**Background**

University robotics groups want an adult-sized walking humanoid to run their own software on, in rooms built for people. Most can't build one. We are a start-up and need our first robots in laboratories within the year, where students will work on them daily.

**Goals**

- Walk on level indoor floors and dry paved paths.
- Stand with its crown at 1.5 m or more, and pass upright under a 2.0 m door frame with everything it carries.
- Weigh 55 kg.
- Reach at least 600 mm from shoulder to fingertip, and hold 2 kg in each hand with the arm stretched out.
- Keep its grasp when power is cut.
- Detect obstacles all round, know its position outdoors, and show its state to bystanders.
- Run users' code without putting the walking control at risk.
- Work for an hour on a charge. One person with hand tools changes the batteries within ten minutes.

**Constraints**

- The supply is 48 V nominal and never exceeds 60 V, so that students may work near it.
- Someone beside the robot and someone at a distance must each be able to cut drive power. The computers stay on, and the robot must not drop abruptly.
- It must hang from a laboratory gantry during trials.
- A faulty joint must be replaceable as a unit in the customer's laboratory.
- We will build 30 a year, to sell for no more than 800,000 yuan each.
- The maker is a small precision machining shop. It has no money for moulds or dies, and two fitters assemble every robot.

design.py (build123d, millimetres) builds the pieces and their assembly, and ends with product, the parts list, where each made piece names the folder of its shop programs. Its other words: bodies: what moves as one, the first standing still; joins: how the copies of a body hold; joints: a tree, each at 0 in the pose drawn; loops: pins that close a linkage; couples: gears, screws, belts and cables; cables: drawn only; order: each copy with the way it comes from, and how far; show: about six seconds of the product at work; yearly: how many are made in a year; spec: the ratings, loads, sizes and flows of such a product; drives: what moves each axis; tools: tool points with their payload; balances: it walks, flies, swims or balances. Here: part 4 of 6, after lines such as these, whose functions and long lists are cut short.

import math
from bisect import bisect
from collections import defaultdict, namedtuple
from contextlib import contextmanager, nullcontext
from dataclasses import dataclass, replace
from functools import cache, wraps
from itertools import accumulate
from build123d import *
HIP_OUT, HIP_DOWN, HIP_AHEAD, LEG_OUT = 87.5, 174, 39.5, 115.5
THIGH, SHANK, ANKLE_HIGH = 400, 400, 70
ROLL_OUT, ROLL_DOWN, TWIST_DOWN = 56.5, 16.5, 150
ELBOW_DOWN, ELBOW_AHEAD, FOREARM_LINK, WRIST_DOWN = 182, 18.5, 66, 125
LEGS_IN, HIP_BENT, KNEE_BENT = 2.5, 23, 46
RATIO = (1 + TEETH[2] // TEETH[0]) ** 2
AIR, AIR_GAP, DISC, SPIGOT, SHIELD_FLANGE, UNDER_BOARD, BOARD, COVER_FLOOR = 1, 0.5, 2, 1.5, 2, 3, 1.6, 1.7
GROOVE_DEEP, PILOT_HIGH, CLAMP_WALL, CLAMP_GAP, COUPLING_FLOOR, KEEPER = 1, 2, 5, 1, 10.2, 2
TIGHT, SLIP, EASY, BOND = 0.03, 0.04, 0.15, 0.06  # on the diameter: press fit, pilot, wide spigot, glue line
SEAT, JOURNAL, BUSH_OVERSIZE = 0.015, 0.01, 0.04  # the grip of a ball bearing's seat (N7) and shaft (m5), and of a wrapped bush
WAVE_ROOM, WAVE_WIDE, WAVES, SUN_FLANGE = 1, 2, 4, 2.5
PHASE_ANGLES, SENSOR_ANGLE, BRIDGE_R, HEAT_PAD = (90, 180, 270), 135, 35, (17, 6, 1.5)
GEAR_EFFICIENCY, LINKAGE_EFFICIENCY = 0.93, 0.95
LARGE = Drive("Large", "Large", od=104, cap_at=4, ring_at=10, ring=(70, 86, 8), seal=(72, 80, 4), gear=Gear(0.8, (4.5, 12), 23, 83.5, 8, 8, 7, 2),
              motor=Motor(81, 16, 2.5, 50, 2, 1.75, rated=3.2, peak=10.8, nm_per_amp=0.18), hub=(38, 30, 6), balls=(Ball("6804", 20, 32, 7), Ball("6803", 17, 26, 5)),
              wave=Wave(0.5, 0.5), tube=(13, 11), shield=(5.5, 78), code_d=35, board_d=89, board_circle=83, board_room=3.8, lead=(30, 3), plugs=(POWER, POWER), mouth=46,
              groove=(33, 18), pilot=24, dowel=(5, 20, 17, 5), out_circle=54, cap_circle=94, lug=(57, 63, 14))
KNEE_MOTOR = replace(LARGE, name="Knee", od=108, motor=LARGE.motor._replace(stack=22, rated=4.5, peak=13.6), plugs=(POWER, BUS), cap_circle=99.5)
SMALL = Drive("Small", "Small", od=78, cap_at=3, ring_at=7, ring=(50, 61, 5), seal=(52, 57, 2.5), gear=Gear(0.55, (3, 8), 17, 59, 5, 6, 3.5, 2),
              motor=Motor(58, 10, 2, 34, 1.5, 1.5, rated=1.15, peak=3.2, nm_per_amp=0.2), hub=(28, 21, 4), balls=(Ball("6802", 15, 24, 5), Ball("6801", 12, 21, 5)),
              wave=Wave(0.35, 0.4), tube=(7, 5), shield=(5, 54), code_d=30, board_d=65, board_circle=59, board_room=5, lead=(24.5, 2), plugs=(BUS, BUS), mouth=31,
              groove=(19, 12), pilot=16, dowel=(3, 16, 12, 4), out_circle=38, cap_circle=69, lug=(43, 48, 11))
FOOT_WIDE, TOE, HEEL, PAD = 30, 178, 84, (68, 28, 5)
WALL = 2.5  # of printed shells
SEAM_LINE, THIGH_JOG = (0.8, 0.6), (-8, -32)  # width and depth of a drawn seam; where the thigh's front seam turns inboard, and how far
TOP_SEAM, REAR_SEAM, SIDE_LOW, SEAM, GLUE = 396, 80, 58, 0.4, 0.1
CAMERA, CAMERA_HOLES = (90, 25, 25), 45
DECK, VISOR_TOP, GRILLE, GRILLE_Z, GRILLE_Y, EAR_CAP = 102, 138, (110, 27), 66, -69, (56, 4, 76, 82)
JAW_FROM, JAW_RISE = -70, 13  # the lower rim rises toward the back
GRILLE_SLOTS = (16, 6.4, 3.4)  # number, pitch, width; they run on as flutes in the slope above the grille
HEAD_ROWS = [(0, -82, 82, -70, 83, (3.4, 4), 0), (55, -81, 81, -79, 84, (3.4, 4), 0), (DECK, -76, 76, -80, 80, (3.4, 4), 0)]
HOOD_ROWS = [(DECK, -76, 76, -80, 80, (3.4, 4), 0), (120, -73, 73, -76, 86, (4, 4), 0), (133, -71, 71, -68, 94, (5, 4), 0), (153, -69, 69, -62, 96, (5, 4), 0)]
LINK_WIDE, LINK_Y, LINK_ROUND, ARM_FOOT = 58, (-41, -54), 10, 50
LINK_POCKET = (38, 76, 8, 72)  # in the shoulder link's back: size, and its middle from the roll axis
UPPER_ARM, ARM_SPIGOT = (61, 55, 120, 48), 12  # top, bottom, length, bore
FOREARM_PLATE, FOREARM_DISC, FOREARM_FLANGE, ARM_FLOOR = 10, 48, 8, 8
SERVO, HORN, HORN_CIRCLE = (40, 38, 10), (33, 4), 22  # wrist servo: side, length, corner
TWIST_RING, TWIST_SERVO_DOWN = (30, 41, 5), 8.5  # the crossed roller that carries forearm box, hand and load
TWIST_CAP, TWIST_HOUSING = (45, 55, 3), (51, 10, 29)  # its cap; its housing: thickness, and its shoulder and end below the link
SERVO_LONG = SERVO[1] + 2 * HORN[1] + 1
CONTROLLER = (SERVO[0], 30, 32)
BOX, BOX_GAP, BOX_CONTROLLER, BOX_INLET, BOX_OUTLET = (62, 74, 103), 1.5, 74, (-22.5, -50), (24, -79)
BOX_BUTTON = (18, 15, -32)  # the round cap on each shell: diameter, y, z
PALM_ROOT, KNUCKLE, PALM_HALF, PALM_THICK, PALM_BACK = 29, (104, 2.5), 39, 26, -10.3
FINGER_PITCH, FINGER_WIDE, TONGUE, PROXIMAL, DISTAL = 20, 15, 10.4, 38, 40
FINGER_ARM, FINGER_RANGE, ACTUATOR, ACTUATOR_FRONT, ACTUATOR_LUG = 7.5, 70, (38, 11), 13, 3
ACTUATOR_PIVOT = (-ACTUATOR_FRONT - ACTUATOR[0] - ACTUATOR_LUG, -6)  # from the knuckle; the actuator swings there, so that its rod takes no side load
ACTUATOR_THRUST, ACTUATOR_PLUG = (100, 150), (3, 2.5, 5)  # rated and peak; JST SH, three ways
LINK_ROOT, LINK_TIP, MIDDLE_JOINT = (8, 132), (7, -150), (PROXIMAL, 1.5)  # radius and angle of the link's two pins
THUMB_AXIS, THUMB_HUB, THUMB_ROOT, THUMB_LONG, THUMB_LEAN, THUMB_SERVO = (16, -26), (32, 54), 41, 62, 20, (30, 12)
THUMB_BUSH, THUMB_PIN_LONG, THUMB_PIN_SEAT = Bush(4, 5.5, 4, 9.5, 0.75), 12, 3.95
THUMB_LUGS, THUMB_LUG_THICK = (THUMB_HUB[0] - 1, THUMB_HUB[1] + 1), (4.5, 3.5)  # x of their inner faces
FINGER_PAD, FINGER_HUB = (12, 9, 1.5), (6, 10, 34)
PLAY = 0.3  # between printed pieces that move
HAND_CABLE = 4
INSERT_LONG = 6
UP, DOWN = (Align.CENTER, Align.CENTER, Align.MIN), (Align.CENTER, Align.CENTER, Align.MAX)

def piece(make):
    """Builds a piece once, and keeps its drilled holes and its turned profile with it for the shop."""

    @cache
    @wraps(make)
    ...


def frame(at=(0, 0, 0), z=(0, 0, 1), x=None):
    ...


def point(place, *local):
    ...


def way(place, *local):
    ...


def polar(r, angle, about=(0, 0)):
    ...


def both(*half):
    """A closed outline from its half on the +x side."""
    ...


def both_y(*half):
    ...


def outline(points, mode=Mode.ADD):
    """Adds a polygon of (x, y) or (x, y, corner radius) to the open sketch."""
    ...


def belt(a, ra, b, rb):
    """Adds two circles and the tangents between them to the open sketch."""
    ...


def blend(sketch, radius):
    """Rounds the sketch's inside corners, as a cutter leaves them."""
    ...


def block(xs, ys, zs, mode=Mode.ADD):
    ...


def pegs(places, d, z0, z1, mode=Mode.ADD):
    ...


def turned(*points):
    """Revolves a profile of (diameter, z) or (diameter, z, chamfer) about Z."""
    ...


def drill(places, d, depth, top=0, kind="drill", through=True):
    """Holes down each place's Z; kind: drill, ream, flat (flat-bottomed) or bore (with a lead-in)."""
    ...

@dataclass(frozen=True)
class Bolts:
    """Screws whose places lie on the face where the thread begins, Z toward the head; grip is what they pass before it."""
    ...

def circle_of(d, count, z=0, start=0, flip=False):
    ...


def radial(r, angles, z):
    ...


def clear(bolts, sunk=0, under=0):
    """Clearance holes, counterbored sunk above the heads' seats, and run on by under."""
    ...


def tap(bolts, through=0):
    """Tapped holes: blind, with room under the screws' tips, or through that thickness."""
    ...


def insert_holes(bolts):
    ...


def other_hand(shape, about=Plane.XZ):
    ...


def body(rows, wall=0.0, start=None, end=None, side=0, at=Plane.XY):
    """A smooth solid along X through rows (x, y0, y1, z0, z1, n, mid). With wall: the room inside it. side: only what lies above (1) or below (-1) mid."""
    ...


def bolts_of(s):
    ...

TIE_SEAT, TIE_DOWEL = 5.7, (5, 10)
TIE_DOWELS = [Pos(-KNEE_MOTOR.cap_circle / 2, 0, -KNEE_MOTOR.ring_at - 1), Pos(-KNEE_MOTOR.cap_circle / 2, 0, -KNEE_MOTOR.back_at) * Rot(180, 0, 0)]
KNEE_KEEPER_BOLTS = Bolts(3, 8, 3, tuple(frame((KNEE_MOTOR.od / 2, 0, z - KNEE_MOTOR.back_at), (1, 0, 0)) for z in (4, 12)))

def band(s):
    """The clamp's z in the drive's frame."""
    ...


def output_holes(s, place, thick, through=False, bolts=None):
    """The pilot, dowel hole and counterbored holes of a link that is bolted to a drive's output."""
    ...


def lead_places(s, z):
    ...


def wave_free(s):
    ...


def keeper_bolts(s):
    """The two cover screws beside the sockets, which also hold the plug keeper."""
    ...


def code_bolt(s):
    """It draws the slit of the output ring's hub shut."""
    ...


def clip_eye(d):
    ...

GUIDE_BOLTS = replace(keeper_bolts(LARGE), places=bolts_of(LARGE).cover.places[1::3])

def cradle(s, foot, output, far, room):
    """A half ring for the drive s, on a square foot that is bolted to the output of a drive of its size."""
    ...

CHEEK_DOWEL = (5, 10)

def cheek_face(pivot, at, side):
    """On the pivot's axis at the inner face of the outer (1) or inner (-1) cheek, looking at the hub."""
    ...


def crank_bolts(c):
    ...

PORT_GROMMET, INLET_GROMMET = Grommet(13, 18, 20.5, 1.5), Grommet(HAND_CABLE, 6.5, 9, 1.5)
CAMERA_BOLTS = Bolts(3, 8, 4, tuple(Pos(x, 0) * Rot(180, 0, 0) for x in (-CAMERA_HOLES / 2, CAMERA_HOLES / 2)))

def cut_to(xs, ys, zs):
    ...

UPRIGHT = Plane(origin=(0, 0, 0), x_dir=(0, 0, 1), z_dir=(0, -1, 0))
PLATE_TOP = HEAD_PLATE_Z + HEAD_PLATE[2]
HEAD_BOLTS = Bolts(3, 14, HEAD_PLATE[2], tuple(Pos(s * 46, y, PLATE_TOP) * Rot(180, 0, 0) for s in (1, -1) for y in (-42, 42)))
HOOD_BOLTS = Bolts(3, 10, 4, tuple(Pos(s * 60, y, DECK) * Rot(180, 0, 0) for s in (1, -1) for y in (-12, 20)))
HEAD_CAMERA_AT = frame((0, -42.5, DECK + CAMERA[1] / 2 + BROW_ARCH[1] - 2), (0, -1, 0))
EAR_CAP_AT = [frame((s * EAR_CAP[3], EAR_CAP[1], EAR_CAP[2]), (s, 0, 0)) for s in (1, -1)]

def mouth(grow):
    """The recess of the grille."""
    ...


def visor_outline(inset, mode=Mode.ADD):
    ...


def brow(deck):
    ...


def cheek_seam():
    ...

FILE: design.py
@piece
def make_head_shell():
    with BuildPart() as shell:
        add(body(HEAD_ROWS, at=UPRIGHT))
        add(brow(shell.faces().sort_by(Axis.Z)[-1]))
        add(cheek_seam() - body(HEAD_ROWS, SEAM_LINE[1], at=UPRIGHT), mode=Mode.SUBTRACT)
        pegs(EAR_CAP_AT, EAR_CAP[0] - 4, -12, -GLUE)
        add(body(HEAD_ROWS, WALL, at=UPRIGHT).split(Plane.XY.offset(DECK - HOOD_BOLTS.grip), Keep.BOTTOM) - mouth(WALL), mode=Mode.SUBTRACT)
        add(mouth(0), mode=Mode.SUBTRACT)
        with BuildSketch(Plane(frame((0, GRILLE_Y, GRILLE_Z + GRILLE[1] / 2 + 1), (0, 0.6, 0.8)))):
            with GridLocations(GRILLE_SLOTS[1], 1, GRILLE_SLOTS[0] - 2, 1), Locations((0, -5)):
                Rectangle(GRILLE_SLOTS[2], 7)
        extrude(amount=SEAM_LINE[1], mode=Mode.SUBTRACT)
        split(bisect_by=Plane(Pos(0, JAW_FROM, 0) * Rot(JAW_RISE, 0, 0)), keep=Keep.TOP)
        block((8 - GRILLE[0] / 2, GRILLE[0] / 2 - 8), (GRILLE_Y - 1, GRILLE_Y + 5), (GRILLE_Z - 9, GRILLE_Z + 9), Mode.SUBTRACT)
        pegs(HEAD_BOLTS.places, 11, PLATE_TOP - DECK + 1, 0)
        insert_holes(HEAD_BOLTS)
        clear(HOOD_BOLTS)
        camera = HEAD_CAMERA_AT.position
        block((-32, 32), (camera.Y, camera.Y + CAMERA_BOLTS.grip), (DECK - 1, camera.Z + 8))
        clear(CAMERA_BOLTS.moved(HEAD_CAMERA_AT))
        pegs([Pos(0, 36)], 44, DECK - 6, DECK, Mode.SUBTRACT)
    return shell.part


@piece
def make_head_hood():
    crown = dict(end=(13, "flat"), at=UPRIGHT)
    with BuildPart() as hood:
        add(body(HOOD_ROWS, **crown))
        add(body(HOOD_ROWS, WALL, **crown), mode=Mode.SUBTRACT)
        with BuildPart(mode=Mode.PRIVATE) as posts:
            with BuildSketch(Plane.XY.offset(DECK)):
                with Locations(*((1.2 * p.position.X, p.position.Y) for p in HOOD_BOLTS.places)):
                    SlotCenterToCenter(0.4 * HOOD_BOLTS.places[0].position.X, 10)
            extrude(amount=14)
        add(posts.part & body(HOOD_ROWS, WALL / 2, **crown))
        insert_holes(HOOD_BOLTS)
        with BuildSketch(Plane.YZ):
            outline([(-110, DECK - 1), (-27, DECK - 1), (-52, VISOR_TOP, 12), (-110, VISOR_TOP + 2)])
        extrude(amount=90, both=True, mode=Mode.SUBTRACT)
        pegs(EAR_CAP_AT, EAR_CAP[0] + 1, -2, 10, Mode.SUBTRACT)
    return hood.part


@piece
def make_visor():
    with BuildPart() as visor:
        with BuildSketch(Plane.XY.offset(DECK + GLUE)):
            visor_outline(0)
            visor_outline(2, Mode.SUBTRACT)
        extrude(amount=VISOR_TOP + 2.5 - DECK)
        with BuildSketch(Plane(HEAD_CAMERA_AT)):
            SlotOverall(CAMERA[0] - 6, CAMERA[1] - 7)
        extrude(amount=50, mode=Mode.SUBTRACT)
    return visor.part


@piece
def make_grille():
    with BuildPart() as grille:
        with BuildSketch():
            RectangleRounded(*GRILLE, 2)
            with GridLocations(GRILLE_SLOTS[1], 1, GRILLE_SLOTS[0], 1):
                SlotOverall(GRILLE[1] - 5, GRILLE_SLOTS[2], rotation=90, mode=Mode.SUBTRACT)
        extrude(amount=3)
    return grille.part


@piece
def make_ear_cap():
    d = EAR_CAP[0]
    with BuildPart() as cap:
        turned((0, 0), (d, 0), (d, 3.5, 1.5), (d - 8, 3.5), (d - 11, 1.5), (d - 16, 1.5), (d - 20, 3.5), (0, 4))
    return cap.part


# ================================================================ Arms
# Each cradle is drawn in the frame of the drive that it grips.
ROLL_DRIVE_ARM = frame((ROLL_OUT, -SMALL.groove[0], -ROLL_DOWN), (0, -1, 0), (1, 0, 0))  # in the shoulder pitch joint
PITCH_OUTPUT_ARM = ROLL_DRIVE_ARM.inverse() * frame((0, 0, 0), (1, 0, 0), (0, 0, 1))
ROLL_OUTPUT_ARM = frame((0, -SMALL.groove[0], 0), (0, -1, 0), (0, 0, -1))  # in the shoulder link
TWIST_DRIVE = frame((0, 0, -TWIST_DOWN), (0, 0, -1), (0, 1, 0))  # in the shoulder link
TWIST_OUTPUT = frame((0, 0, 0), (0, 0, -1), (1, 0, 0))  # in the upper arm
ELBOW_DRIVE = frame((-SMALL.groove[0], -ELBOW_AHEAD, -ELBOW_DOWN), (-1, 0, 0), (0, 0, -1))  # in the upper arm
ELBOW_OUTPUT = frame((-SMALL.groove[0], 0, 0), (-1, 0, 0), (0, 0, -1))  # in the forearm link
ARM_END = ELBOW_DRIVE.inverse() * Pos(0, 0, -UPPER_ARM[2])
ARM_BOLTS = Bolts(4, 12, (UPPER_ARM[1] - UPPER_ARM[3]) / 2 - 0.2, radial(UPPER_ARM[3] / 2, range(45, 360, 90), ARM_SPIGOT / 2 - UPPER_ARM[2]), "ISO10642")
HORN_BOLTS = Bolts(3, 8, 4.5, circle_of(HORN_CIRCLE, 4, 0, 45))
FLANGE_BOLTS = replace(HORN_BOLTS, length=20, grip=FOREARM_FLANGE + TWIST_SERVO_DOWN)
TWIST_BOLTS = replace(bolts_of(SMALL).out, length=16, grip=ARM_FLOOR)


@piece
def make_shoulder_cradle():
    with BuildPart() as part:
        cradle(SMALL, ARM_FOOT, PITCH_OUTPUT_ARM, -26, 1.5)
    return part.part


@piece
def make_shoulder_link():
    s, (inner, outer) = SMALL, LINK_Y
    low, top = -TWIST_DOWN + 4, -TWIST_DOWN - band(s)[0]
    with BuildPart() as link:
        with BuildSketch(Plane.XZ.offset(-inner)):
            Circle(LINK_WIDE / 2)
            outline(both((LINK_WIDE / 2, 0), (LINK_WIDE / 2, low)))
        extrude(amount=inner - outer)
        fillet(link.faces().sort_by(Axis.Y)[0].edges().sort_by(Axis.Z)[1:], LINK_ROUND)
        pegs([ROLL_OUTPUT_ARM], s.seal[0], 0, -inner - s.groove[0])
        with BuildSketch(Plane.XY.offset(low)):
            outline(both((s.lug[1], -CLAMP_GAP / 2), (s.lug[1], -20, 12), (LINK_WIDE / 2, inner), (LINK_WIDE / 2, inner - 1), (0, inner - 1)))
            Circle(s.seat_r, mode=Mode.SUBTRACT)
        extrude(amount=top - low)
        with BuildSketch(Plane.XZ.offset(-inner)):
            with Locations((0, -LINK_POCKET[3])):
                RectangleRounded(*LINK_POCKET[:2], 9)
        extrude(amount=LINK_POCKET[2], mode=Mode.SUBTRACT)
        pegs([TWIST_DRIVE], s.od + 1, band(s)[1], 0, Mode.SUBTRACT)
        output_holes(s, ROLL_OUTPUT_ARM, -outer - s.groove[0])
        tap(bolts_of(s).lug.moved(TWIST_DRIVE))
    return link.part


@piece
def make_upper_arm():
    top, low, long, bore = UPPER_ARM
    with BuildPart() as arm:
        turned((SMALL.pilot + SLIP, 0, 0.4), (top, 0, 1), (top, -22), (low, -long + 24), (low, -long, 0.5), (bore, -long, 0.5), (bore, -ARM_FLOOR), (SMALL.pilot + SLIP, -ARM_FLOOR))
        clear(TWIST_BOLTS.moved(TWIST_OUTPUT))
        drill([TWIST_OUTPUT * Pos(SMALL.dowel[2], 0) * Rot(180, 0, 0)], SMALL.dowel[0] + 0.1, ARM_FLOOR)
        clear(ARM_BOLTS, under=0.3)
    return arm.part


@piece
def make_elbow_cradle():
    s, (x, y, z), half = SMALL, ARM_END.position, UPPER_ARM[1] / 2 + 0.5
    with BuildPart() as part:
        pegs([ARM_END], UPPER_ARM[3] - SLIP, 0, ARM_SPIGOT)
        pegs([ARM_END], UPPER_ARM[1], -8, 0)
        with BuildSketch(Plane.XY.offset(z - 17)):
            outline([(x + 8, y - half), (-32, y - half), (-32, y + half), (x + 8, y + half)])
            Circle(s.od / 2 + 1.5, mode=Mode.SUBTRACT)
        extrude(amount=34)
        with BuildSketch(Plane.XY.offset(band(s)[0])):
            sides = [[(-CLAMP_GAP / 2, k * s.lug[1]), (-s.lug[2] - 10, k * s.lug[1], 12), (x + 18, y + k * half, 9), (x + 8, y + k * half)] for k in (1, -1)]
            outline(sides[0] + sides[1][::-1])
            Circle(s.seat_r, mode=Mode.SUBTRACT)
        extrude(amount=band(s)[1] - band(s)[0])
        pegs([ARM_END], 24, -4, ARM_SPIGOT, Mode.SUBTRACT)
        tap(ARM_BOLTS.within(ELBOW_DRIVE), through=UPPER_ARM[3] / 2 - 11.7)
        tap(bolts_of(s).lug)
    return part.part


WRIST_FLANGE, TWIST_SERVO = Pos(0, 0, -FOREARM_LINK), Pos(0, 0, -TWIST_SERVO_DOWN)


@piece
def make_forearm_link():
    face, disc = -SMALL.groove[0], FOREARM_LINK - FOREARM_FLANGE
    with BuildPart() as link:
        with BuildSketch(Plane.YZ.offset(face)):
            belt((0, 0), SMALL.seal[0] / 2 + 1, (0, 18 - FOREARM_LINK), 18)
            outline(both((18, 18 - FOREARM_LINK), (18, -disc), (0, -disc)))
            outline(both((40, -disc), (40, -FOREARM_LINK)), Mode.SUBTRACT)
        extrude(amount=-FOREARM_PLATE)
        with BuildSketch(Plane.XY.offset(-FOREARM_LINK)) as flange:
            outline(both_y((face - FOREARM_PLATE, 18), (0, 18)))
            Circle(FOREARM_DISC / 2)
            blend(flange, 9)
        extrude(amount=FOREARM_LINK - disc)
        pegs([WRIST_FLANGE], HORN[0], TWIST_RING[2] - TWIST_SERVO_DOWN, 0)
        pegs([WRIST_FLANGE], TWIST_RING[0] - SLIP / 2, -TWIST_SERVO_DOWN, 0)
        output_holes(SMALL, ELBOW_OUTPUT, FOREARM_PLATE)
        clear(FLANGE_BOLTS.moved(WRIST_FLANGE * TWIST_SERVO))
    return link.part


# ---------------------------------------------------------------- Forearm box; the servos' horn faces are at their z = 0
CASE_BOLTS = Bolts(3, 8, WALL, tuple(frame((SERVO[0] / 2, 0, -SERVO_LONG / 2 + z), (1, 0, 0)) for z in (-10, 10)), "ISO7380")
BEND_SERVO = frame((0, SERVO_LONG / 2, -WRIST_DOWN), (0, 1, 0), (1, 0, 0))
CONTROLLER_AT = Pos(0, 0, SERVO_LONG / 2 - BOX_CONTROLLER)
INLET_AT = frame((BOX[0] / 2, *BOX_INLET), (1, 0, 0))  # in the box's outer side, far below all that the link sweeps
TWIST_SEAT = -BOX_GAP - TWIST_CAP[2] - SLIP  # the housing stands back from the cap, so that the cap's screws clamp the ring
TWIST_CAP_BOLTS = Bolts(3, 8, TWIST_CAP[2] + SLIP - 0.2, tuple(Pos(i * 14.5, j * 21, TWIST_SEAT) for i in (1, -1) for j in (1, -1)), "ISO10642")
TWIST_SERVO_BOLT = replace(CASE_BOLTS, places=CASE_BOLTS.places[1:]).moved(TWIST_SERVO)
SHELL_BOLTS = replace(CASE_BOLTS, places=tuple(frame((TWIST_HOUSING[0] / 2, y, -18), (1, 0, 0)) for y in (-20, 20)))
IDLER = Pos(0, 0, -SERVO_LONG) * Rot(180, 0, 0)


def case_holes():
    for turn in (0, 180):
        pegs(CASE_BOLTS.moved(Rot(0, 0, turn)).places, 3, -7, 0, Mode.SUBTRACT)


@piece
def make_servo_case():
    with BuildPart() as case:
        with BuildSketch(Plane.XY.offset(-HORN[1] - 0.5)):
            RectangleRounded(SERVO[0], SERVO[0], SERVO[2])
            Circle(5.03, mode=Mode.SUBTRACT)
        extrude(amount=-SERVO[1])
        case_holes()
    return case.part


@piece
def make_servo_horn():
    with BuildPart() as horn:
        turned((0, 0), (HORN[0], 0), (HORN[0], -HORN[1]), (14, -HORN[1]), (14, -HORN[1] - 0.45), (10, -HORN[1] - 0.45), (10, HORN[1] + 0.45 - SERVO_LONG), (14, HORN[1] + 0.45 - SERVO_LONG),
               (14, HORN[1] - SERVO_LONG), (HORN[0], HORN[1] - SERVO_LONG), (HORN[0], -SERVO_LONG), (0, -SERVO_LONG))
        pegs(HORN_BOLTS.places + HORN_BOLTS.moved(IDLER).places, 3, -HORN[1], 0, Mode.SUBTRACT)
    return horn.part


@piece
def make_hand_controller():
    with BuildPart() as unit:
        with Locations((0, 0, -SERVO_LONG / 2)):
            Box(*CONTROLLER)
        case_holes()
    return unit.part


@piece
def make_twist_housing():
    """It seats the crossed roller and carries the shells, so that the servo in its pocket gives torque only."""
    thick, shoulder, end = TWIST_HOUSING
    floor = -TWIST_SERVO_DOWN - HORN[1]
    with BuildPart() as housing:
        with BuildSketch(Plane.XY.offset(-end)):
            RectangleRounded(thick, TWIST_CAP[1], 4)
        extrude(amount=end - shoulder)
        with BuildSketch(Plane.XY.offset(-shoulder)):
            RectangleRounded(*TWIST_CAP[:2], 9)
        extrude(amount=shoulder + TWIST_SEAT)
        with BuildSketch(Plane.XY.offset(-end)):
            RectangleRounded(SERVO[0] + BOND, SERVO[0] + BOND, SERVO[2] - 1)
        extrude(amount=end + floor, mode=Mode.SUBTRACT)
        pegs([Pos()], TWIST_RING[1] - 4, floor, TWIST_SEAT, Mode.SUBTRACT)
        drill([Pos(0, 0, TWIST_SEAT)], TWIST_RING[1], TWIST_SERVO_DOWN + TWIST_SEAT, kind="bore", through=False)
        tap(TWIST_CAP_BOLTS)
        for turn in (0, 180):
            tap(SHELL_BOLTS.moved(Rot(0, 0, turn)))
            clear(TWIST_SERVO_BOLT.moved(Rot(0, 0, turn)), sunk=(thick - SERVO[0]) / 2 - TWIST_SERVO_BOLT.grip)
    return housing.part


@piece
def make_twist_bearing_cap():
    under = -BOX_GAP - TWIST_CAP[2]
    with BuildPart() as cap:
        with BuildSketch(Plane.XY.offset(under)):
            RectangleRounded(*TWIST_CAP[:2], 9)
            Circle(TWIST_RING[1] / 2 - 2, mode=Mode.SUBTRACT)
        extrude(amount=TWIST_CAP[2])
        pegs([TWIST_SERVO], TWIST_RING[1] + EASY, 0, TWIST_RING[2], Mode.SUBTRACT)
        clear(TWIST_CAP_BOLTS)
    return cap.part


@piece
def make_forearm_shell():
    """One of two equal halves, on the +x side."""
    thick, wide, long = BOX
    with BuildPart() as shell:
        for inset, mode in ((0, Mode.ADD), (WALL, Mode.SUBTRACT)):
            sizes = ((-BOX_GAP - inset, thick - 12, wide - 14), (-12, thick, wide), (18 - long, thick, wide), (inset - long, thick - 12, wide - 22))
            sections = []
            for z, t, w in sizes:
                with BuildSketch(Plane.XY.offset(z), mode=Mode.PRIVATE) as cut:
                    RectangleRounded(t - 2 * inset, w - 2 * inset, 11 - inset)
                sections.append(cut.sketch)
            loft(sections, ruled=True, mode=mode)
        with BuildSketch(Plane(BEND_SERVO).offset(-HORN[1] - 0.5)):
            with Locations((0, -2)):
                RectangleRounded(SERVO[0] + 2 * WALL, SERVO[0] + 2 * WALL + 4, SERVO[2] + WALL)
        extrude(amount=-SERVO[1])
        with BuildSketch(Plane(BEND_SERVO).offset(-HORN[1])):
            RectangleRounded(SERVO[0], SERVO[0] + 0.4, SERVO[2] - 0.5)
        extrude(amount=-SERVO[1] - 1, mode=Mode.SUBTRACT)
        block((-9, 9), (-9, 9), (-long - 3, -long + 6), Mode.SUBTRACT)
        pegs([frame((thick / 2, *BOX_BUTTON[1:]), (1, 0, 0))], BOX_BUTTON[0], -1, 1)
        for bolts in (SHELL_BOLTS, CASE_BOLTS.moved(CONTROLLER_AT)):
            pegs(bolts.places, 11, 0, thick / 2 - bolts.places[0].position.X - 1)
            clear(bolts, sunk=12)
        clear(CASE_BOLTS.moved(BEND_SERVO))
        with BuildSketch():
            RectangleRounded(TWIST_CAP[0] + 2 * PLAY, TWIST_CAP[1] + 2 * PLAY, 9 + PLAY)
        extrude(amount=-TWIST_HOUSING[1], mode=Mode.SUBTRACT)
        pegs([INLET_AT], INLET_GROMMET.hole, -WALL, 0, Mode.SUBTRACT)
        pegs([frame((thick / 2, s * BOX_OUTLET[0], BOX_OUTLET[1]), (1, 0, 0)) for s in (1, -1)], 6, -7, 1, Mode.SUBTRACT)
        block((-60, 0.1), (-60, 60), (-170, 10), Mode.SUBTRACT)
    return shell.part


# ---------------------------------------------------------------- Hand: x toward the fingertips, y out of the palm, z from thumb to little finger
FINGERS = {name: FINGER_PITCH * (k - 1.5) for k, name in enumerate(("index", "middle", "ring", "little"))}
HAND = frame((0, 0, 0), (0, 1, 0), (0, 0, -1))  # in the wrist
WRIST_BOLTS = [HORN_BOLTS.moved(Pos(0, 0, SERVO_LONG / 2) * p) for p in (Pos(), IDLER)]
BACK_BOLTS = Bolts(2.5, 8, PALM_THICK / 2 + PALM_BACK - 0.2, tuple(frame((x, PALM_BACK, z), (0, -1, 0)) for x, z in ((42, -24), (42, 24), (80, -20), (80, 20))), "ISO10642")

THUMB_JOINT = frame((THUMB_ROOT, *THUMB_AXIS), (1, 0, 0), (0, 0, -1))
THUMB_KNUCKLE = frame((0, 0, 0), (0, -1, 0), (1, 0, 0)) * Rot(0, 0, THUMB_LEAN) * Pos(THUMB_LONG, 5)  # in the thumb's swing
THUMB_SERVO_AT = frame((THUMB_LUGS[1] + THUMB_LUG_THICK[1], *THUMB_AXIS), (-1, 0, 0), (0, 1, 0))
THUMB_BUSHES = [frame((x, *THUMB_AXIS), (k, 0, 0)) for x, k in zip(THUMB_LUGS, (1, -1))]
THUMB_SERVO_BOLT = Bolts(2, 5, 2.5, (frame((THUMB_SERVO[1] / 2, 0, -THUMB_SERVO[0] / 2), (1, 0, 0)),))
HUB_AT = Pos(39, 4 - GLUE - FINGER_HUB[1] / 2)
LEVER_AT = -90 - FINGER_RANGE / 2
PIN, SMALL_PIN, KNUCKLE_PIN_LONG, LINK_THICK, ROD_EYE = 3, 2, 75, 1.5, 3
E_CLIPS = {PIN: (2.3, 6, 0.6), SMALL_PIN: (1.5, 4, 0.4)}  # DIN 6799: groove, outside, thickness
# The palm's three shafts slide in from the side, and a clip in a slot at its middle keeps each: diameter, place, the way that its slot opens.
PALM_SHAFTS = [(PIN, KNUCKLE, 0), (SMALL_PIN, polar(*LINK_ROOT, KNUCKLE), 90), (SMALL_PIN, tuple(k + a for k, a in zip(KNUCKLE, ACTUATOR_PIVOT)), -90)]
ACTUATOR_SOCKET = frame((ACTUATOR_LUG + 6, ACTUATOR[1] / 2, 0), (0, 1, 0))
CHANNEL = ROD_EYE + 2 * PLAY
DISTAL_TONGUE = 8
TIP_BEND = 18


def finger_link(curl=0):
    """The crossed link at that curl: its length, its direction, and how far the distal segment has turned on the proximal."""
    root, joint = polar(*LINK_ROOT), tuple(Vector(*MIDDLE_JOINT).rotate(Axis.Z, curl))[:2]
    long, span = math.dist(root, polar(*LINK_TIP, MIDDLE_JOINT)), math.dist(root, joint)
    back = math.degrees(math.atan2(root[1] - joint[1], root[0] - joint[0]))
    pin_at = back + math.degrees(math.acos((span**2 + LINK_TIP[0] ** 2 - long**2) / (2 * span * LINK_TIP[0])))
    tip = polar(LINK_TIP[0], pin_at, joint)
    return long, math.degrees(math.atan2(tip[1] - root[1], tip[0] - root[0])), (pin_at - LINK_TIP[1] - curl + 180) % 360 - 180


def actuator_reach(curl):
    """The distance and direction from the actuator's pivot to the lever's pin."""
    x, y = (a - b for a, b in zip(polar(FINGER_ARM, LEVER_AT + curl), ACTUATOR_PIVOT))
    return math.hypot(x, y), math.degrees(math.atan2(y, x))


def pin_hole(at, pin, half=10):
    """The seat of a coiled spring pin."""
    pegs([Pos(*at)], pin, -half, half, Mode.SUBTRACT)


def knuckle_slot(place):
    with Locations(place):
        Box(2 * ACTUATOR_FRONT - 3, 40, TONGUE + 2 * PLAY, mode=Mode.SUBTRACT)


def actuator_pocket(place, low, front):
    """The room of case and lug, from the y and to the x given."""
    (x, y), half = ACTUATOR_PIVOT, ACTUATOR[1] / 2 + PLAY
    for start, high, wide in ((x + ACTUATOR_LUG - PLAY, y + half, half), (x - ROD_EYE, y + ROD_EYE, CHANNEL / 2)):
        with Locations(place * Pos(start, high, 0)):
            Box(front - start, high - low, 2 * wide, align=(Align.MIN, Align.MAX, Align.CENTER), mode=Mode.SUBTRACT)


@cache
def palm_body():
    end = KNUCKLE[0] - 8
    with BuildPart() as palm:
        with BuildSketch(Plane.XZ):
            outline(both_y((PALM_ROOT, SERVO_LONG / 2 + HORN_BOLTS.grip), (46, PALM_HALF, 20), (end, PALM_HALF)))
        extrude(amount=PALM_THICK / 2, both=True)
        sides = [f for f in palm.faces() if abs(f.normal_at().Y) > 0.9]
        fillet([e for f in sides for e in f.edges().filter_by(Axis.Z, reverse=True)], 3.5)
    return palm.part


@piece
def make_left_palm():
    ear, pocket = SERVO_LONG / 2, THUMB_SERVO[1] + 0.2
    with BuildPart() as palm:
        add(palm_body())
        block((PALM_ROOT + 4, KNUCKLE[0]), (-20, PALM_BACK), (-50, 50), Mode.SUBTRACT)
        with BuildSketch():
            with Locations(KNUCKLE):
                Circle(6.5)
            outline([(KNUCKLE[0] - 9, PALM_BACK), (KNUCKLE[0] - 6, PALM_BACK), (KNUCKLE[0] + 4, KNUCKLE[1] - 5), (KNUCKLE[0] + 4, KNUCKLE[1] + 5), (KNUCKLE[0] - 4, PALM_THICK / 2 - 0.5), (KNUCKLE[0] - 9, PALM_THICK / 2 - 0.5)])
        extrude(amount=PALM_HALF - 0.5, both=True)
        for s in (1, -1):
            with BuildSketch(Plane.XY.offset(s * ear)):
                Circle(HORN[0] / 2)
                outline([(5, -14), (PALM_ROOT + 3, -9), (PALM_ROOT + 3, 6), (5, 14)])
            extrude(amount=s * HORN_BOLTS.grip)
        for bolts in WRIST_BOLTS:
            clear(bolts)
        with BuildSketch(Plane(THUMB_BUSHES[1])):
            RectangleRounded(THUMB_SERVO[1] + 5, THUMB_SERVO[1] + 5, 4)
        extrude(amount=-THUMB_SERVO[0] - THUMB_LUG_THICK[1])
        with BuildSketch(Plane.YZ.offset(THUMB_LUGS[0])):
            belt(THUMB_AXIS, 6.5, (0, THUMB_AXIS[1] + 2), 4)
        extrude(amount=-THUMB_LUG_THICK[0])
        with Locations(THUMB_SERVO_AT):
            Box(pocket, pocket, THUMB_SERVO[0] + 24, align=DOWN, mode=Mode.SUBTRACT)
        clear(THUMB_SERVO_BOLT.moved(THUMB_SERVO_AT))
        block(THUMB_LUGS, (THUMB_AXIS[0] - 9, 30), (-50, THUMB_AXIS[1] + 9), Mode.SUBTRACT)
        for place, thick in zip(THUMB_BUSHES, THUMB_LUG_THICK):
            pegs([place], THUMB_BUSH.od, -thick, 0, Mode.SUBTRACT)
        for z in FINGERS.values():
            knuckle_slot(Pos(*KNUCKLE, z))
            actuator_pocket(Pos(*KNUCKLE, z), -20, PLAY - ACTUATOR_FRONT + 2)
        block((PALM_ROOT + 6, HUB_AT.position.X + 4), (PALM_BACK, 4), (-18, 18), Mode.SUBTRACT)
        block((42, 56), (1, 8), (-14, 14), Mode.SUBTRACT)  # the leads pass over the seats of the actuators' shaft
        block((53, 63), (0, 5.5), (-34, 34), Mode.SUBTRACT)
        block((54, 88), (4, 10.5), (-14, 32), Mode.SUBTRACT)
        block((60, 74), (4, 12), (THUMB_AXIS[1], -13), Mode.SUBTRACT)
        pegs([frame((HUB_AT.position.X, 0, -10), (0, 1, 0))], 4, 0, PALM_THICK, Mode.SUBTRACT)
        for d, at, slot in PALM_SHAFTS:
            _, od, thick = E_CLIPS[d]
            pegs([Pos(*at)], d + GLUE, -PALM_HALF, PALM_HALF, Mode.SUBTRACT)
            with Locations(*(Pos(*at, k * PALM_HALF) * Rot(90 - 90 * k, 0, 0) for k in (1, -1))):
                Cone(d / 2, d / 2 + 0.9, 1.5, align=DOWN, mode=Mode.SUBTRACT)
            with Locations(Pos(*at) * Rot(0, 0, slot) * Pos(-od / 2 - PLAY, 0)):
                Box(14, od + 2 * PLAY, thick + 2 * PLAY, align=(Align.MIN, Align.CENTER, Align.CENTER), mode=Mode.SUBTRACT)
        pegs(BACK_BOLTS.places, BACK_BOLTS.size + 1, -7.5, 0, Mode.SUBTRACT)
    return palm.part


@piece
def make_right_palm():
    return other_hand(make_left_palm(), Plane.XY)


@piece
def make_palm_shaft(d):
    (groove, _, thick), end = E_CLIPS[d], KNUCKLE_PIN_LONG / 2
    half = (thick + 0.05) / 2
    with BuildPart() as shaft:
        turned((0, -end), (d, -end, 0.25 * d), (d, -half), (groove, -half), (groove, half), (d, half), (d, end, 0.25 * d), (0, end))
    return shaft.part


@piece
def make_e_clip(d):
    groove, od, thick = E_CLIPS[d]
    with BuildPart() as clip:
        with BuildSketch():
            Circle(od / 2)
            Circle(groove / 2, mode=Mode.SUBTRACT)
            outline(both_y((0, 0.42 * groove), (od, 0.42 * groove)), Mode.SUBTRACT)
        extrude(amount=thick)
    return clip.part


@piece
def make_finger_hub():
    with BuildPart() as hub:
        Box(*FINGER_HUB)
    return hub.part


@piece
def make_hand_back():
    with BuildPart() as back:
        add(palm_body())
        cut_to((PALM_ROOT + 4.3, KNUCKLE[0] - ACTUATOR_FRONT + 1), (-20, PALM_BACK), (-50, 50))
        clear(BACK_BOLTS)
        pegs([frame((HUB_AT.position.X, PALM_BACK, 0), (0, -1, 0))], 5, 0, 5, Mode.SUBTRACT)
    return back.part


def finger_root():
    """The tongue that turns between the knuckle's cheeks, with the lever for the actuator's pin."""
    with BuildSketch(mode=Mode.PRIVATE) as tongue:
        belt((0, 0), 5.5, (14, 0), 5.5)
        belt((0, 0), 5.4, polar(FINGER_ARM, LEVER_AT), 3)
    extrude(tongue.sketch, amount=TONGUE / 2, both=True)
    for at, pin in (((0, 0), PIN), (polar(FINGER_ARM, LEVER_AT), SMALL_PIN)):
        pegs([Pos(*at)], pin + 0.2, -TONGUE, TONGUE, Mode.SUBTRACT)


def segment(x0, x1, place=Pos(), tip=False):
    with BuildPart(mode=Mode.PRIVATE) as bar:
        with BuildSketch(Plane.YZ.offset(x0)):
            RectangleRounded(FINGER_WIDE - tip, FINGER_WIDE - tip, 4.5)
        extrude(amount=x1 - x0)
        if tip:
            fillet(bar.faces().sort_by(Axis.X)[-1].edges(), 4.4)
    add(bar.part.moved(place))


def fingertip(place, long):
    """The last segment, with a seat for its pad."""
    segment(-2, long, place, tip=True)
    with Locations(pad_seat(place, long)):
        Box(FINGER_PAD[0] + 0.4, FINGER_WIDE, 3, align=UP, mode=Mode.SUBTRACT)


def pad_seat(place, long):
    return place * frame((long - FINGER_PAD[0] / 2 - 3, FINGER_WIDE / 2 - 1.3, 0), (0, 1, 0))


DISTAL_TIP, THUMB_TIP = (Pos(20, -1) * Rot(0, 0, TIP_BEND), DISTAL - 20), (Pos(25, 0) * Rot(0, 0, TIP_BEND), 22)


@piece
def make_proximal_segment():
    with BuildPart() as part:
        finger_root()
        segment(10, PROXIMAL)
        pegs([Pos(*MIDDLE_JOINT)], 11.6, -FINGER_WIDE / 2 + 0.3, FINGER_WIDE / 2 - 0.3)
        block((PROXIMAL - 10, PROXIMAL + 10), (-10, 10), (-DISTAL_TONGUE / 2 - PLAY, DISTAL_TONGUE / 2 + PLAY), Mode.SUBTRACT)
        with BuildSketch():
            outline([(-14, -14), (9, -14), (9, -3), (22, -4.5), (PROXIMAL, -7), (PROXIMAL, 5), (22, 5), (20, 10), (-14, 10)])
        extrude(amount=CHANNEL / 2, both=True, mode=Mode.SUBTRACT)
        pin_hole(MIDDLE_JOINT, PIN)
    return part.part


@piece
def make_distal_segment():
    """It turns about the origin."""
    with BuildPart() as part:
        with BuildSketch():
            belt((0, 0), 4.8, (12, -1), 4.8)
            belt((0, 0), 4.7, polar(*LINK_TIP), 2.5)
        extrude(amount=DISTAL_TONGUE / 2, both=True)
        segment(10.5, 20, Pos(0, -1))
        fingertip(*DISTAL_TIP)
        block((-12, 7), (-12, 12), (-LINK_THICK / 2 - PLAY, LINK_THICK / 2 + PLAY), Mode.SUBTRACT)
        pegs([Pos()], PIN + 0.2, -10, 10, Mode.SUBTRACT)
        pin_hole(polar(*LINK_TIP), SMALL_PIN)
    return part.part


@piece
def make_thumb_segment():
    with BuildPart() as part:
        finger_root()
        segment(10, 25)
        fingertip(*THUMB_TIP)
        block((-14, 9), (-14, 10), (-CHANNEL / 2, CHANNEL / 2), Mode.SUBTRACT)
    return part.part


@piece
def make_finger_link():
    long = finger_link()[0]
    with BuildPart() as link:
        with BuildSketch():
            with Locations((long / 2, 0)):
                SlotCenterToCenter(long, 3)
            with Locations((0, 0), (long, 0)):
                Circle(2.3)
                Circle(SMALL_PIN / 2 + 0.1, mode=Mode.SUBTRACT)
        extrude(amount=LINK_THICK)
    return link.part


@piece
def make_finger_pad():
    with BuildPart() as pad:
        with BuildSketch():
            RectangleRounded(*FINGER_PAD[:2], 3)
        extrude(amount=FINGER_PAD[2])
    return pad.part


THUMB_SHAFT = (THUMB_BUSH.bore, 14, 1.5)  # diameter, length, its flat from the axis
THUMB_JOURNAL = THUMB_SERVO_AT.position.X - THUMB_HUB[1] - 0.25  # so much of it is round, and runs in the bush
THUMB_PIN_AT = THUMB_LUGS[0] - 3.5


def thumb_shaft(play=0):
    with BuildSketch(mode=Mode.PRIVATE) as shaft:
        Circle((THUMB_SHAFT[0] + play) / 2)
        outline(both_y((THUMB_SHAFT[2] + play / 2, 3), (3, 3)), Mode.SUBTRACT)
    return shaft.sketch


@piece
def make_thumb_base():
    """Drawn from the thumb's knuckle."""
    swing, half = THUMB_KNUCKLE.inverse(), ACTUATOR[1] / 2 + WALL
    with BuildPart() as base:
        with BuildSketch(Plane.YZ.offset(-ACTUATOR_FRONT + 1)):
            with Locations((-FINGER_ARM + 1, 0)):
                RectangleRounded(2 * half + 2, 2 * half, 3)
        extrude(amount=ACTUATOR_FRONT - THUMB_LONG + 3)
        with BuildSketch():
            Circle(6.5)
            outline([(-ACTUATOR_FRONT, WALL - FINGER_ARM - half), (-7, WALL - FINGER_ARM - half), (4, -5), (0, 6.5), (-ACTUATOR_FRONT, 1)])
        extrude(amount=half, both=True)
        pegs([swing], 2 * half - 1, THUMB_HUB[0] - THUMB_ROOT, THUMB_HUB[1] - THUMB_ROOT)
        knuckle_slot(Pos())
        actuator_pocket(Pos(), -FINGER_ARM - ACTUATOR[1] / 2 - PLAY, 10)
        pin_hole((0, 0), PIN)
        pin_hole(ACTUATOR_PIVOT, SMALL_PIN)
        extrude((swing * Pos(0, 0, THUMB_HUB[1] - THUMB_ROOT)) * thumb_shaft(GLUE), amount=THUMB_JOURNAL - THUMB_SHAFT[1] - 0.5, mode=Mode.SUBTRACT)
        pegs([swing * Pos(0, 0, THUMB_PIN_AT - THUMB_ROOT)], THUMB_PIN_SEAT, 0, THUMB_PIN_LONG, Mode.SUBTRACT)
        pegs([swing], 2.5, THUMB_HUB[0] - THUMB_ROOT, THUMB_HUB[1] - THUMB_ROOT, Mode.SUBTRACT)  # for the drift that pushes the pin out
        plug = ACTUATOR_PIVOT[0] + ACTUATOR_SOCKET.position.X
        block((plug - 3, plug + 3), (-20, -FINGER_ARM), (-3.5, 3.5), Mode.SUBTRACT)
    return base.part


@piece
def make_thumb_bush():
    b = THUMB_BUSH
    bore, od, end = b.bore + SLIP, b.od + BUSH_OVERSIZE, b.collar - b.long
    with BuildPart() as bush:
        turned((bore, b.collar), (b.flange, b.collar), (b.flange, 0), (od, 0), (od, end, 0.3), (bore, end))
    return bush.part


@piece
def make_thumb_servo_case():
    with BuildPart() as case:
        Box(THUMB_SERVO[1], THUMB_SERVO[1], THUMB_SERVO[0], align=DOWN)
        pegs([Pos()], THUMB_SHAFT[0] + SLIP, -8, 0, Mode.SUBTRACT)
        pegs(THUMB_SERVO_BOLT.places, 2, -3.5, 0, Mode.SUBTRACT)
    return case.part


@piece
def make_thumb_servo_shaft():
    with BuildPart() as shaft:
        pegs([Pos()], THUMB_SHAFT[0], -8, THUMB_JOURNAL)
        extrude(thumb_shaft(), amount=THUMB_SHAFT[1])
    return shaft.part


@piece
def make_actuator_case():
    """The eye of its lug is at the origin."""
    with BuildPart() as case:
        with Locations((ACTUATOR_LUG, 0, 0)):
            Box(ACTUATOR[0], ACTUATOR[1], ACTUATOR[1], align=(Align.MIN, Align.CENTER, Align.CENTER))
        with BuildSketch():
            belt((0, 0), 2.5, (ACTUATOR_LUG + 1, 0), 2.6)
            Circle((SMALL_PIN + SLIP) / 2, mode=Mode.SUBTRACT)
        extrude(amount=ROD_EYE / 2, both=True)
        pegs([frame((ACTUATOR_LUG + ACTUATOR[0], 0, 0), (1, 0, 0))], ROD_EYE + SLIP, -18, 0, Mode.SUBTRACT)
        with Locations(ACTUATOR_SOCKET):
            Box(ACTUATOR_PLUG[0] - 1, ACTUATOR_PLUG[2] - 1, 2, align=DOWN, mode=Mode.SUBTRACT)
    return case.part


@piece
def make_actuator_plug():
    with BuildPart() as plug:
        Box(ACTUATOR_PLUG[0], ACTUATOR_PLUG[2], ACTUATOR_PLUG[1], align=UP)
        Box(ACTUATOR_PLUG[0] - 1, ACTUATOR_PLUG[2] - 1, 2, align=DOWN)
    return plug.part


@piece
def make_actuator_rod():
    """Its eye is at the origin."""
    with BuildPart() as rod:
        pegs([frame((0, 0, 0), (1, 0, 0))], ROD_EYE, -25, -1.5)
        Cylinder(2.2, ROD_EYE)
        Cylinder(SMALL_PIN / 2, ROD_EYE, mode=Mode.SUBTRACT)
    return rod.part


# ================================================================ Where each copy goes, and in which order
PLACES, BODIES, FASTENERS = defaultdict(list), defaultdict(list), {}
JOINS, JOINTS, LOOPS, COUPLES, DRIVES, TOOLS, CABLES, ORDER = [], [], [], [], [], [], [], []
_steps, _side, _groups = [ORDER], [""], defaultdict(int)
AXIS = {"x": Vector(1, 0, 0), "y": Vector(0, 1, 0), "z": Vector(0, 0, 1)}
SHARED = ("pelvis", "torso")
IN, OUT = (0, 0, -1), (0, 0, 1)


def sided(name):
    return f"{_side[-1]} {name}" if _side[-1] and name not in SHARED else name


def seen(v):
    """A point or direction of the left side, on the side that is being built."""
    return Vector(-v.X, v.Y, v.Z) if _side[-1] == "right" else v


def listed(v):
    return [round(c, 5) for c in seen(v)]


def across(place, even):
    """The place of the same copy on this side; the piece is symmetric along its axis `even`, or has another hand."""
    if _side[-1] != "right":
        return place
    x, z = (seen(way(place, *AXIS[a])) * (-1 if a == even else 1) for a in "xz")
    return Plane(seen(place.position), x_dir=x, z_dir=z).location


def put(name, link, place, even="y", then=Pos()):
    name = name.replace("Left", _side[-1].capitalize() or "Left")
    PLACES[name].append(across(place, even) * then)
    BODIES[sided(link)].append(copy := f"{name}-{len(PLACES[name])}")
    return copy


def step(copies, place=None, toward=(0, 0, 1), travel=120):
    """toward: one direction, or a list of moves from the place outward."""
    if place is None or not _steps[-1]:
        how = {}
    elif isinstance(toward, list):
        how = {"path": [listed(way(place, *move)) for move in toward]}
    else:
        how = {"from": listed(way(place, *toward).normalized()), "travel": travel}
    _steps[-1].append({"put": list(copies), **how})


def fit(name, link, place, toward=(0, 0, 1), travel=120, onto=None, by=None, **hand):
    """Places a copy and brings it in from `toward` in its own frame."""
    copy = put(name, link, place, **hand)
    step([copy], place, toward, travel)
    if by:
        JOINS.append([copy, onto, by])
    return copy


@contextmanager
def aside(name, place, toward=(0, 0, 1), travel=120):
    """What is fitted within is built apart, and then brought in as one."""
    _groups[name] += 1
    name = f"{name} {_groups[name]}"
    _steps.append([])
    yield
    steps = _steps.pop()
    _steps[-1].append({"group": name, "steps": steps})
    step(["@" + name], place, toward, travel)


def screws(bolts, link, place, sunk=0):
    # Screws go in with medium thread locker, for which no join is listed
    FASTENERS[bolts.name] = f"{bolts.head} M{bolts.size:g}x{bolts.length:g}"
    ways = defaultdict(list)
    for p in bolts.moved(place).places:
        ways[tuple(round(c, 3) for c in way(p, 0, 0, 1))].append(p)
    for places in ways.values():
        step([put(bolts.name, link, p * Pos(0, 0, bolts.grip)) for p in places], places[0], travel=bolts.length + sunk + 2)


def dowel(d, length, link, place, onto, by="press"):
    FASTENERS[name := f"Dowel {d:g}x{length:g}"] = f"ISO2338 {d:g}x{length:g}"
    return fit(name, link, place, travel=length + 6, onto=onto, by=by)


def inserts(bolts, link, place, onto):
    FASTENERS[name := f"Insert M{bolts.size:g}x{INSERT_LONG}"] = f"INSERT M{bolts.size:g}x{INSERT_LONG}"
    places = bolts.moved(place).places
    copies = [put(name, link, p) for p in places]
    step(copies, places[0], travel=INSERT_LONG + 2)
    JOINS.extend([copy, onto, "press"] for copy in copies)  # they are melted in with a hot tip


def bearing(name, inner_link, outer_link, place, toward, travel=60):
    rings = put(f"{name} inner ring", inner_link, place), put(f"{name} outer ring", outer_link, place)
    step(rings, place, toward, travel)
    return rings


def hinge(name, on, moves, place, axis, now=0, span=None):
    """Lists a joint, and gives the frame of what it moves. span counts from straight limbs."""
    turn = way(place, *axis) * (-1 if _side[-1] == "right" else 1)
    JOINTS.append({"name": sided(name), "type": "hinge", "on": sided(on), "moves": sided(moves), "at": listed(place.position), "axis": listed(turn),
                   **({"range": [span[0] - now, span[1] - now]} if span else {})})
    return place * Location((0, 0, 0), axis, now)


def loop(a, b, place, **more):
    LOOPS.append({"between": [sided(a), sided(b)], "at": listed(place.position), "axis": listed(way(place, 0, 0, 1)), **more})


def on(link, place, *points):
    return [(link, point(place, *p)) for p in points]


def cable(d, *runs, bend=5, finish="black rubber"):
    """Lays a cable along corners of (link, point), each rounded to `bend` diameters, or as widely as its legs allow."""
    links, corners = zip(*(corner for run in runs for corner in run))
    legs = [b - a for a, b in zip(corners, corners[1:])]
    ways = [leg.normalized() for leg in legs]
    tans = [0, *(math.tan(math.radians(a.get_angle(b)) / 2) for a, b in zip(ways, ways[1:])), 0]
    widest = [leg.length / max(a + b, 1e-6) for leg, a, b in zip(legs, tans, tans[1:])]
    through = [(links[0], corners[0], ways[0])]
    for k in range(1, len(legs)):
        back = tans[k] * min(widest[k - 1], widest[k], bend * d)
        for at, along in ((corners[k] - ways[k - 1] * back, ways[k - 1]), (corners[k] + ways[k] * back, ways[k])):
            if min((at - through[-1][1]).length, (at - corners[-1]).length) > d / 2:
                through.append((links[k], at, along))
    through.append((links[-1], corners[-1], ways[-1]))
    CABLES.append({"d": d, "finish": finish, "through": [[sided(link), listed(at), listed(along)] for link, at, along in through]})


Lead = namedtuple("Lead", "link place")  # where a cable leaves its plug, along +X


def out_of(lead, straight):
    return on(lead.link, lead.place, (0, 0, 0), (straight, 0, 0))


def into(lead, straight):
    return out_of(lead, straight)[::-1]


def plug_in(kind, socket, link, place, name="plug"):
    fit(f"{kind.name} {name}", link, place, (1, 0, 0), kind.nose + 2, socket, "press")  # plugged by hand, and held by its sprung contacts
    return Lead(link, place * Pos(kind.plug, 0, kind.high / 2))


def clip_on(d, link, place):
    """Puts a P-clip there, and gives the frame in which its cable runs along X."""
    fit(f"Cable clip {d:g}", link, place, travel=15)
    return Lead(link, place * Pos(clip_eye(d)) * Rot(0, 0, 90))


def held_in(clip, run):
    """The corners lie `run` before and behind the clip; a negative one passes it the other way."""
    return on(clip.link, clip.place, *((k * along, 0, 0) for k, along in ((-1, run), (-1, math.copysign(4, run)), (1, math.copysign(4, run)), (1, run))))


def as_made(place):
    """A place on a piece that both sides share, and that isn't mirrored for the right one."""
    return Pos(0, -2 * place.position.Y) * place if _side[-1] == "right" else place


# ---------------------------------------------------------------- Joint drives
FittedDrive = namedtuple("FittedDrive", "size link place housing leads clip plug_up")


def board_frame(s, place):
    return place * Pos(0, 0, -s.board_at) * Rot(180, 0, 0)


def heat_pads(s, link, rear, cover):
    for angle in PHASE_ANGLES:
        fit("Heat pad", link, rear * Rot(0, 0, angle) * Pos(BRIDGE_R, 0, -s.floor_at) * Rot(0, 0, 90), travel=10, onto=cover, by="glue")


def motor(s, fixed, rotor, place, rear):
    """The motor is built on its end shield; each bearing is pressed by the ring that it fits with."""
    (front, back), f = s.balls, s.family
    shield = fit(f"{s.name} end shield", fixed, rear)
    stator = fit(f"{s.name} stator", fixed, place, travel=40, onto=shield, by="glue")
    rear_inner, rear_outer = bearing(f"Bearing {back.name}", rotor, fixed, place * Pos(0, 0, -s.rear_ball_at - back.wide), IN, 20)
    fit(f"{f} retaining ring", fixed, place * Pos(0, 0, -s.rear_ball_end), IN, 10, shield, "snap")
    fit(f"{f} wave spring", fixed, place * Pos(0, 0, -s.front_ball_at - front.wide - (WAVE_ROOM + wave_free(s)) / 2), travel=20)
    with aside("rotor", place, travel=45):
        shaft = fit(f"{s.name} rotor shaft", rotor, place)
        front_inner, _ = bearing(f"Bearing {front.name}", rotor, fixed, place * Pos(0, 0, -s.front_ball_at - front.wide), IN, 35)
        magnets = fit(f"{s.name} rotor", rotor, place, IN, 40, shaft, "glue")
        sun = fit(f"{f} reducer sun", rotor, place, travel=15)
        screws(bolts_of(s).sun, rotor, place)
    fit(f"{f} rotor magnet", rotor, place * longer(s), IN, 15, shaft, "glue")
    JOINS.extend([[rear_outer, shield, "press"], [front_inner, shaft, "press"], [rear_inner, shaft, "press"]])
    return stator, magnets, sun


def longer(s):
    """The knee's code rings lie further back than in the drive that they are drawn for."""
    return Pos(0, 0, LARGE.board_at - s.board_at) if s is KNEE_MOTOR else Pos()


def drive(s, joint, fixed, moving, place, out, speed, toward=(1, 0, 0), turn=0, by_cap=False, geared=None, plugs=2, last=False, clip=None, lined=False):
    """Builds a drive and brings it in. `out` is its output flange's frame; `geared` the joint that the flange turns, if another;
    `last` ends a CAN line; `clip` is the cover screw that holds the hand's cable; `lined` is for leads that run through it."""
    n, f, b, rear, rotor, cased = s.name, s.family, bolts_of(s), place * Rot(0, 0, turn), f"{joint} rotor", s is not KNEE_MOTOR
    turned_joint = next(j for j in JOINTS if j["name"] == sided(geared or joint))
    JOINTS.append({"name": sided(rotor), "type": "hinge", "on": sided(fixed), "moves": sided(rotor), "at": listed(point(place, 0, 0, -s.stack_at)), "axis": turned_joint["axis"]})
    board, leads, held = board_frame(s, rear), [], None
    mouths = [(kind, board * (at if cased else as_made(at)) * Pos(0, 0, BOARD)) for kind, at in s.sockets]

    def plug_up():
        leads.extend(plug_in(kind, socket, fixed, at) for (kind, at), socket in zip(mouths[:plugs], sockets))
        if last:
            plug_in(mouths[1][0], sockets[1], fixed, mouths[1][1], "end plug")
        fit(f"{n} plug keeper", fixed, rear, IN if cased else OUT, 14)
        screws(keeper_bolts(s) if cased else KNEE_KEEPER_BOLTS, fixed, rear)

    with aside(f"{n.lower()} drive", place, toward, s.od + 10):
        housing = fit(f"{n} housing", fixed, place)
        if not cased:
            dowel(*TIE_DOWEL, fixed, place * TIE_DOWELS[0] * Pos(0, 0, -TIE_DOWEL[1] / 2), housing)
            dowel(*TIE_DOWEL, fixed, place * TIE_DOWELS[1] * Pos(0, 0, (SHIELD_FLANGE - TIE_DOWEL[1]) / 2), housing)
        gears = [put(f"{f} reducer ring", fixed, place), put(f"{f} reducer carrier", moving, out)]
        step(gears, place, travel=50)
        with aside("motor", place, IN, 45):
            stator, magnets, sun = motor(s, fixed, rotor, place, rear)
        with aside("output", place, travel=s.length + 5):
            flange = fit(f"{f} output flange", moving, out)
            tube = fit(f"{n} wire tube", moving, rear, IN, 40, flange, "glue")
            dowel(*s.dowel[:2], moving, out * Pos(s.dowel[2], 0, s.dowel[3] - s.dowel[1]), flange)
            bearing(f"{f} crossed roller", moving, fixed, out, IN, s.length)  # carrier and cap clamp its rings, through shims that aren't drawn
        screws(b.carrier, moving, out)
        if cased:
            with aside("bearing cap", place, travel=30):
                cap = fit(f"{n} bearing cap", fixed, place)
                fit(f"{n} lip seal", fixed, place, IN, 15, cap, "press")
        if cased:
            screws(b.shut if by_cap else b.cap, fixed, place)
        with aside("driver", board, travel=20):
            pcb = fit(f"{n} driver board", fixed, board)
            sockets = [fit(f"{kind.name} socket", fixed, at, travel=15, onto=pcb, by="solder") for kind, at in mouths]
        screws(b.board, fixed, rear)
        fit(f"{f} output magnet", moving, rear * longer(s), IN, 15, tube, "clamp")
        screws(replace(code_bolt(s), places=tuple(map(as_made, code_bolt(s).places))), moving, rear)
        if cased:
            with aside("rear cover", place, IN, 30) if s is LARGE else nullcontext():
                cover = fit(f"{n} rear cover", fixed, rear, IN, 30)
                if s is LARGE:
                    heat_pads(s, fixed, rear, cover)
            plain = list(b.cover.places[1:-1])
            if clip is not None:
                seat = plain.pop(clip)
                held = clip_on(HAND_CABLE, fixed, rear * seat * Pos(0, 0, b.cover.grip) * Rot(0, 0, 180))
                screws(replace(keeper_bolts(s), places=(seat,)), fixed, rear)
            if lined:
                plain = plain[1:-1]
                fit("Waist liner", fixed, rear, IN, s.length + 15)
                fit("Waist cable guide", fixed, rear, IN, 15)
                screws(GUIDE_BOLTS, fixed, rear)
            screws(replace(b.cover, places=tuple(plain)), fixed, rear)
            plug_up()
    COUPLES.append({"follows": sided(rotor), "drive": turned_joint["name"], "ratio": RATIO * (1 if turned_joint["on"] == sided(fixed) else -1), "between": [sun, gears[1]], "unit": True})
    rated, peak = (math.floor(t * RATIO * GEAR_EFFICIENCY * (LINKAGE_EFFICIENCY if geared else 1)) for t in (s.motor.rated, s.motor.peak))
    DRIVES.append({"joint": sided(joint), "by": [stator, magnets], "rated": rated, "peak": peak, "speed": speed, "brake": False})
    # The stator's leads pass the end shield in glass-fibre sleeving, which isn't drawn
    for at, d, colour in zip(lead_places(s, 0), (*[s.lead[1]] * 3, 1.2), (*["yellow plastic"] * 3, "white plastic")):
        cable(d, on(fixed, rear * as_made(at), (0, 0, AIR - s.shield_at), (0, 0, -s.board_at)), finish=colour)
    return FittedDrive(s, fixed, place, housing, leads, held, plug_up)


def clamp_in(unit):
    s, b = unit.size, bolts_of(unit.size)
    clamp = fit(f"{s.name} clamp", unit.link, unit.place, (1, 0, 0), s.od / 2 + 10)
    screws(b.key, unit.link, unit.place)
    screws(b.lug, unit.link, unit.place)
    JOINS.append([clamp, unit.housing, "clamp"])


# ---------------------------------------------------------------- Legs
_stance = (THIGH * math.cos(math.radians(HIP_BENT)) + SHANK * math.cos(math.radians(KNEE_BENT - HIP_BENT)) + ANKLE_HIGH)
WAIST = Pos(0, 0, HIP_DOWN + _stance * math.cos(math.radians(LEGS_IN)) + (LEG_OUT + PAD[1] / 2) * math.sin(math.radians(LEGS_IN)))


def pivot_bush(pivot, link, place, at, seat, side):
    fit(f"{pivot.name} bush", link, place * cheek_face(pivot, at, side), travel=15, onto=seat, by="press")


def cheek_dowels(places, link, place, onto):
    for p in places:
        dowel(*CHEEK_DOWEL, link, place * p * Pos(0, 0, -CHEEK_DOWEL[1] / 2), onto)


def crank_on(c, place, rod_at, pin):
    """Pin, journal and dowel are pressed in on the bench, before the crank goes on its drive."""
    link = f"{c.name.lower()} crank"
    with aside(link, place, travel=40):
        crank = fit(f"{c.name} crank", link, place)
        fit(pin, link, rod_at, travel=30, onto=crank, by="press")
        fit(f"{c.name} crank journal", link, place, travel=30, onto=crank, by="press")
        dowel(*c.dowel, link, place * Pos(-c.bridge[1], 0, c.top - c.face - 0.5 - c.dowel[1]), crank)
    screws(crank_bolts(c), link, place)
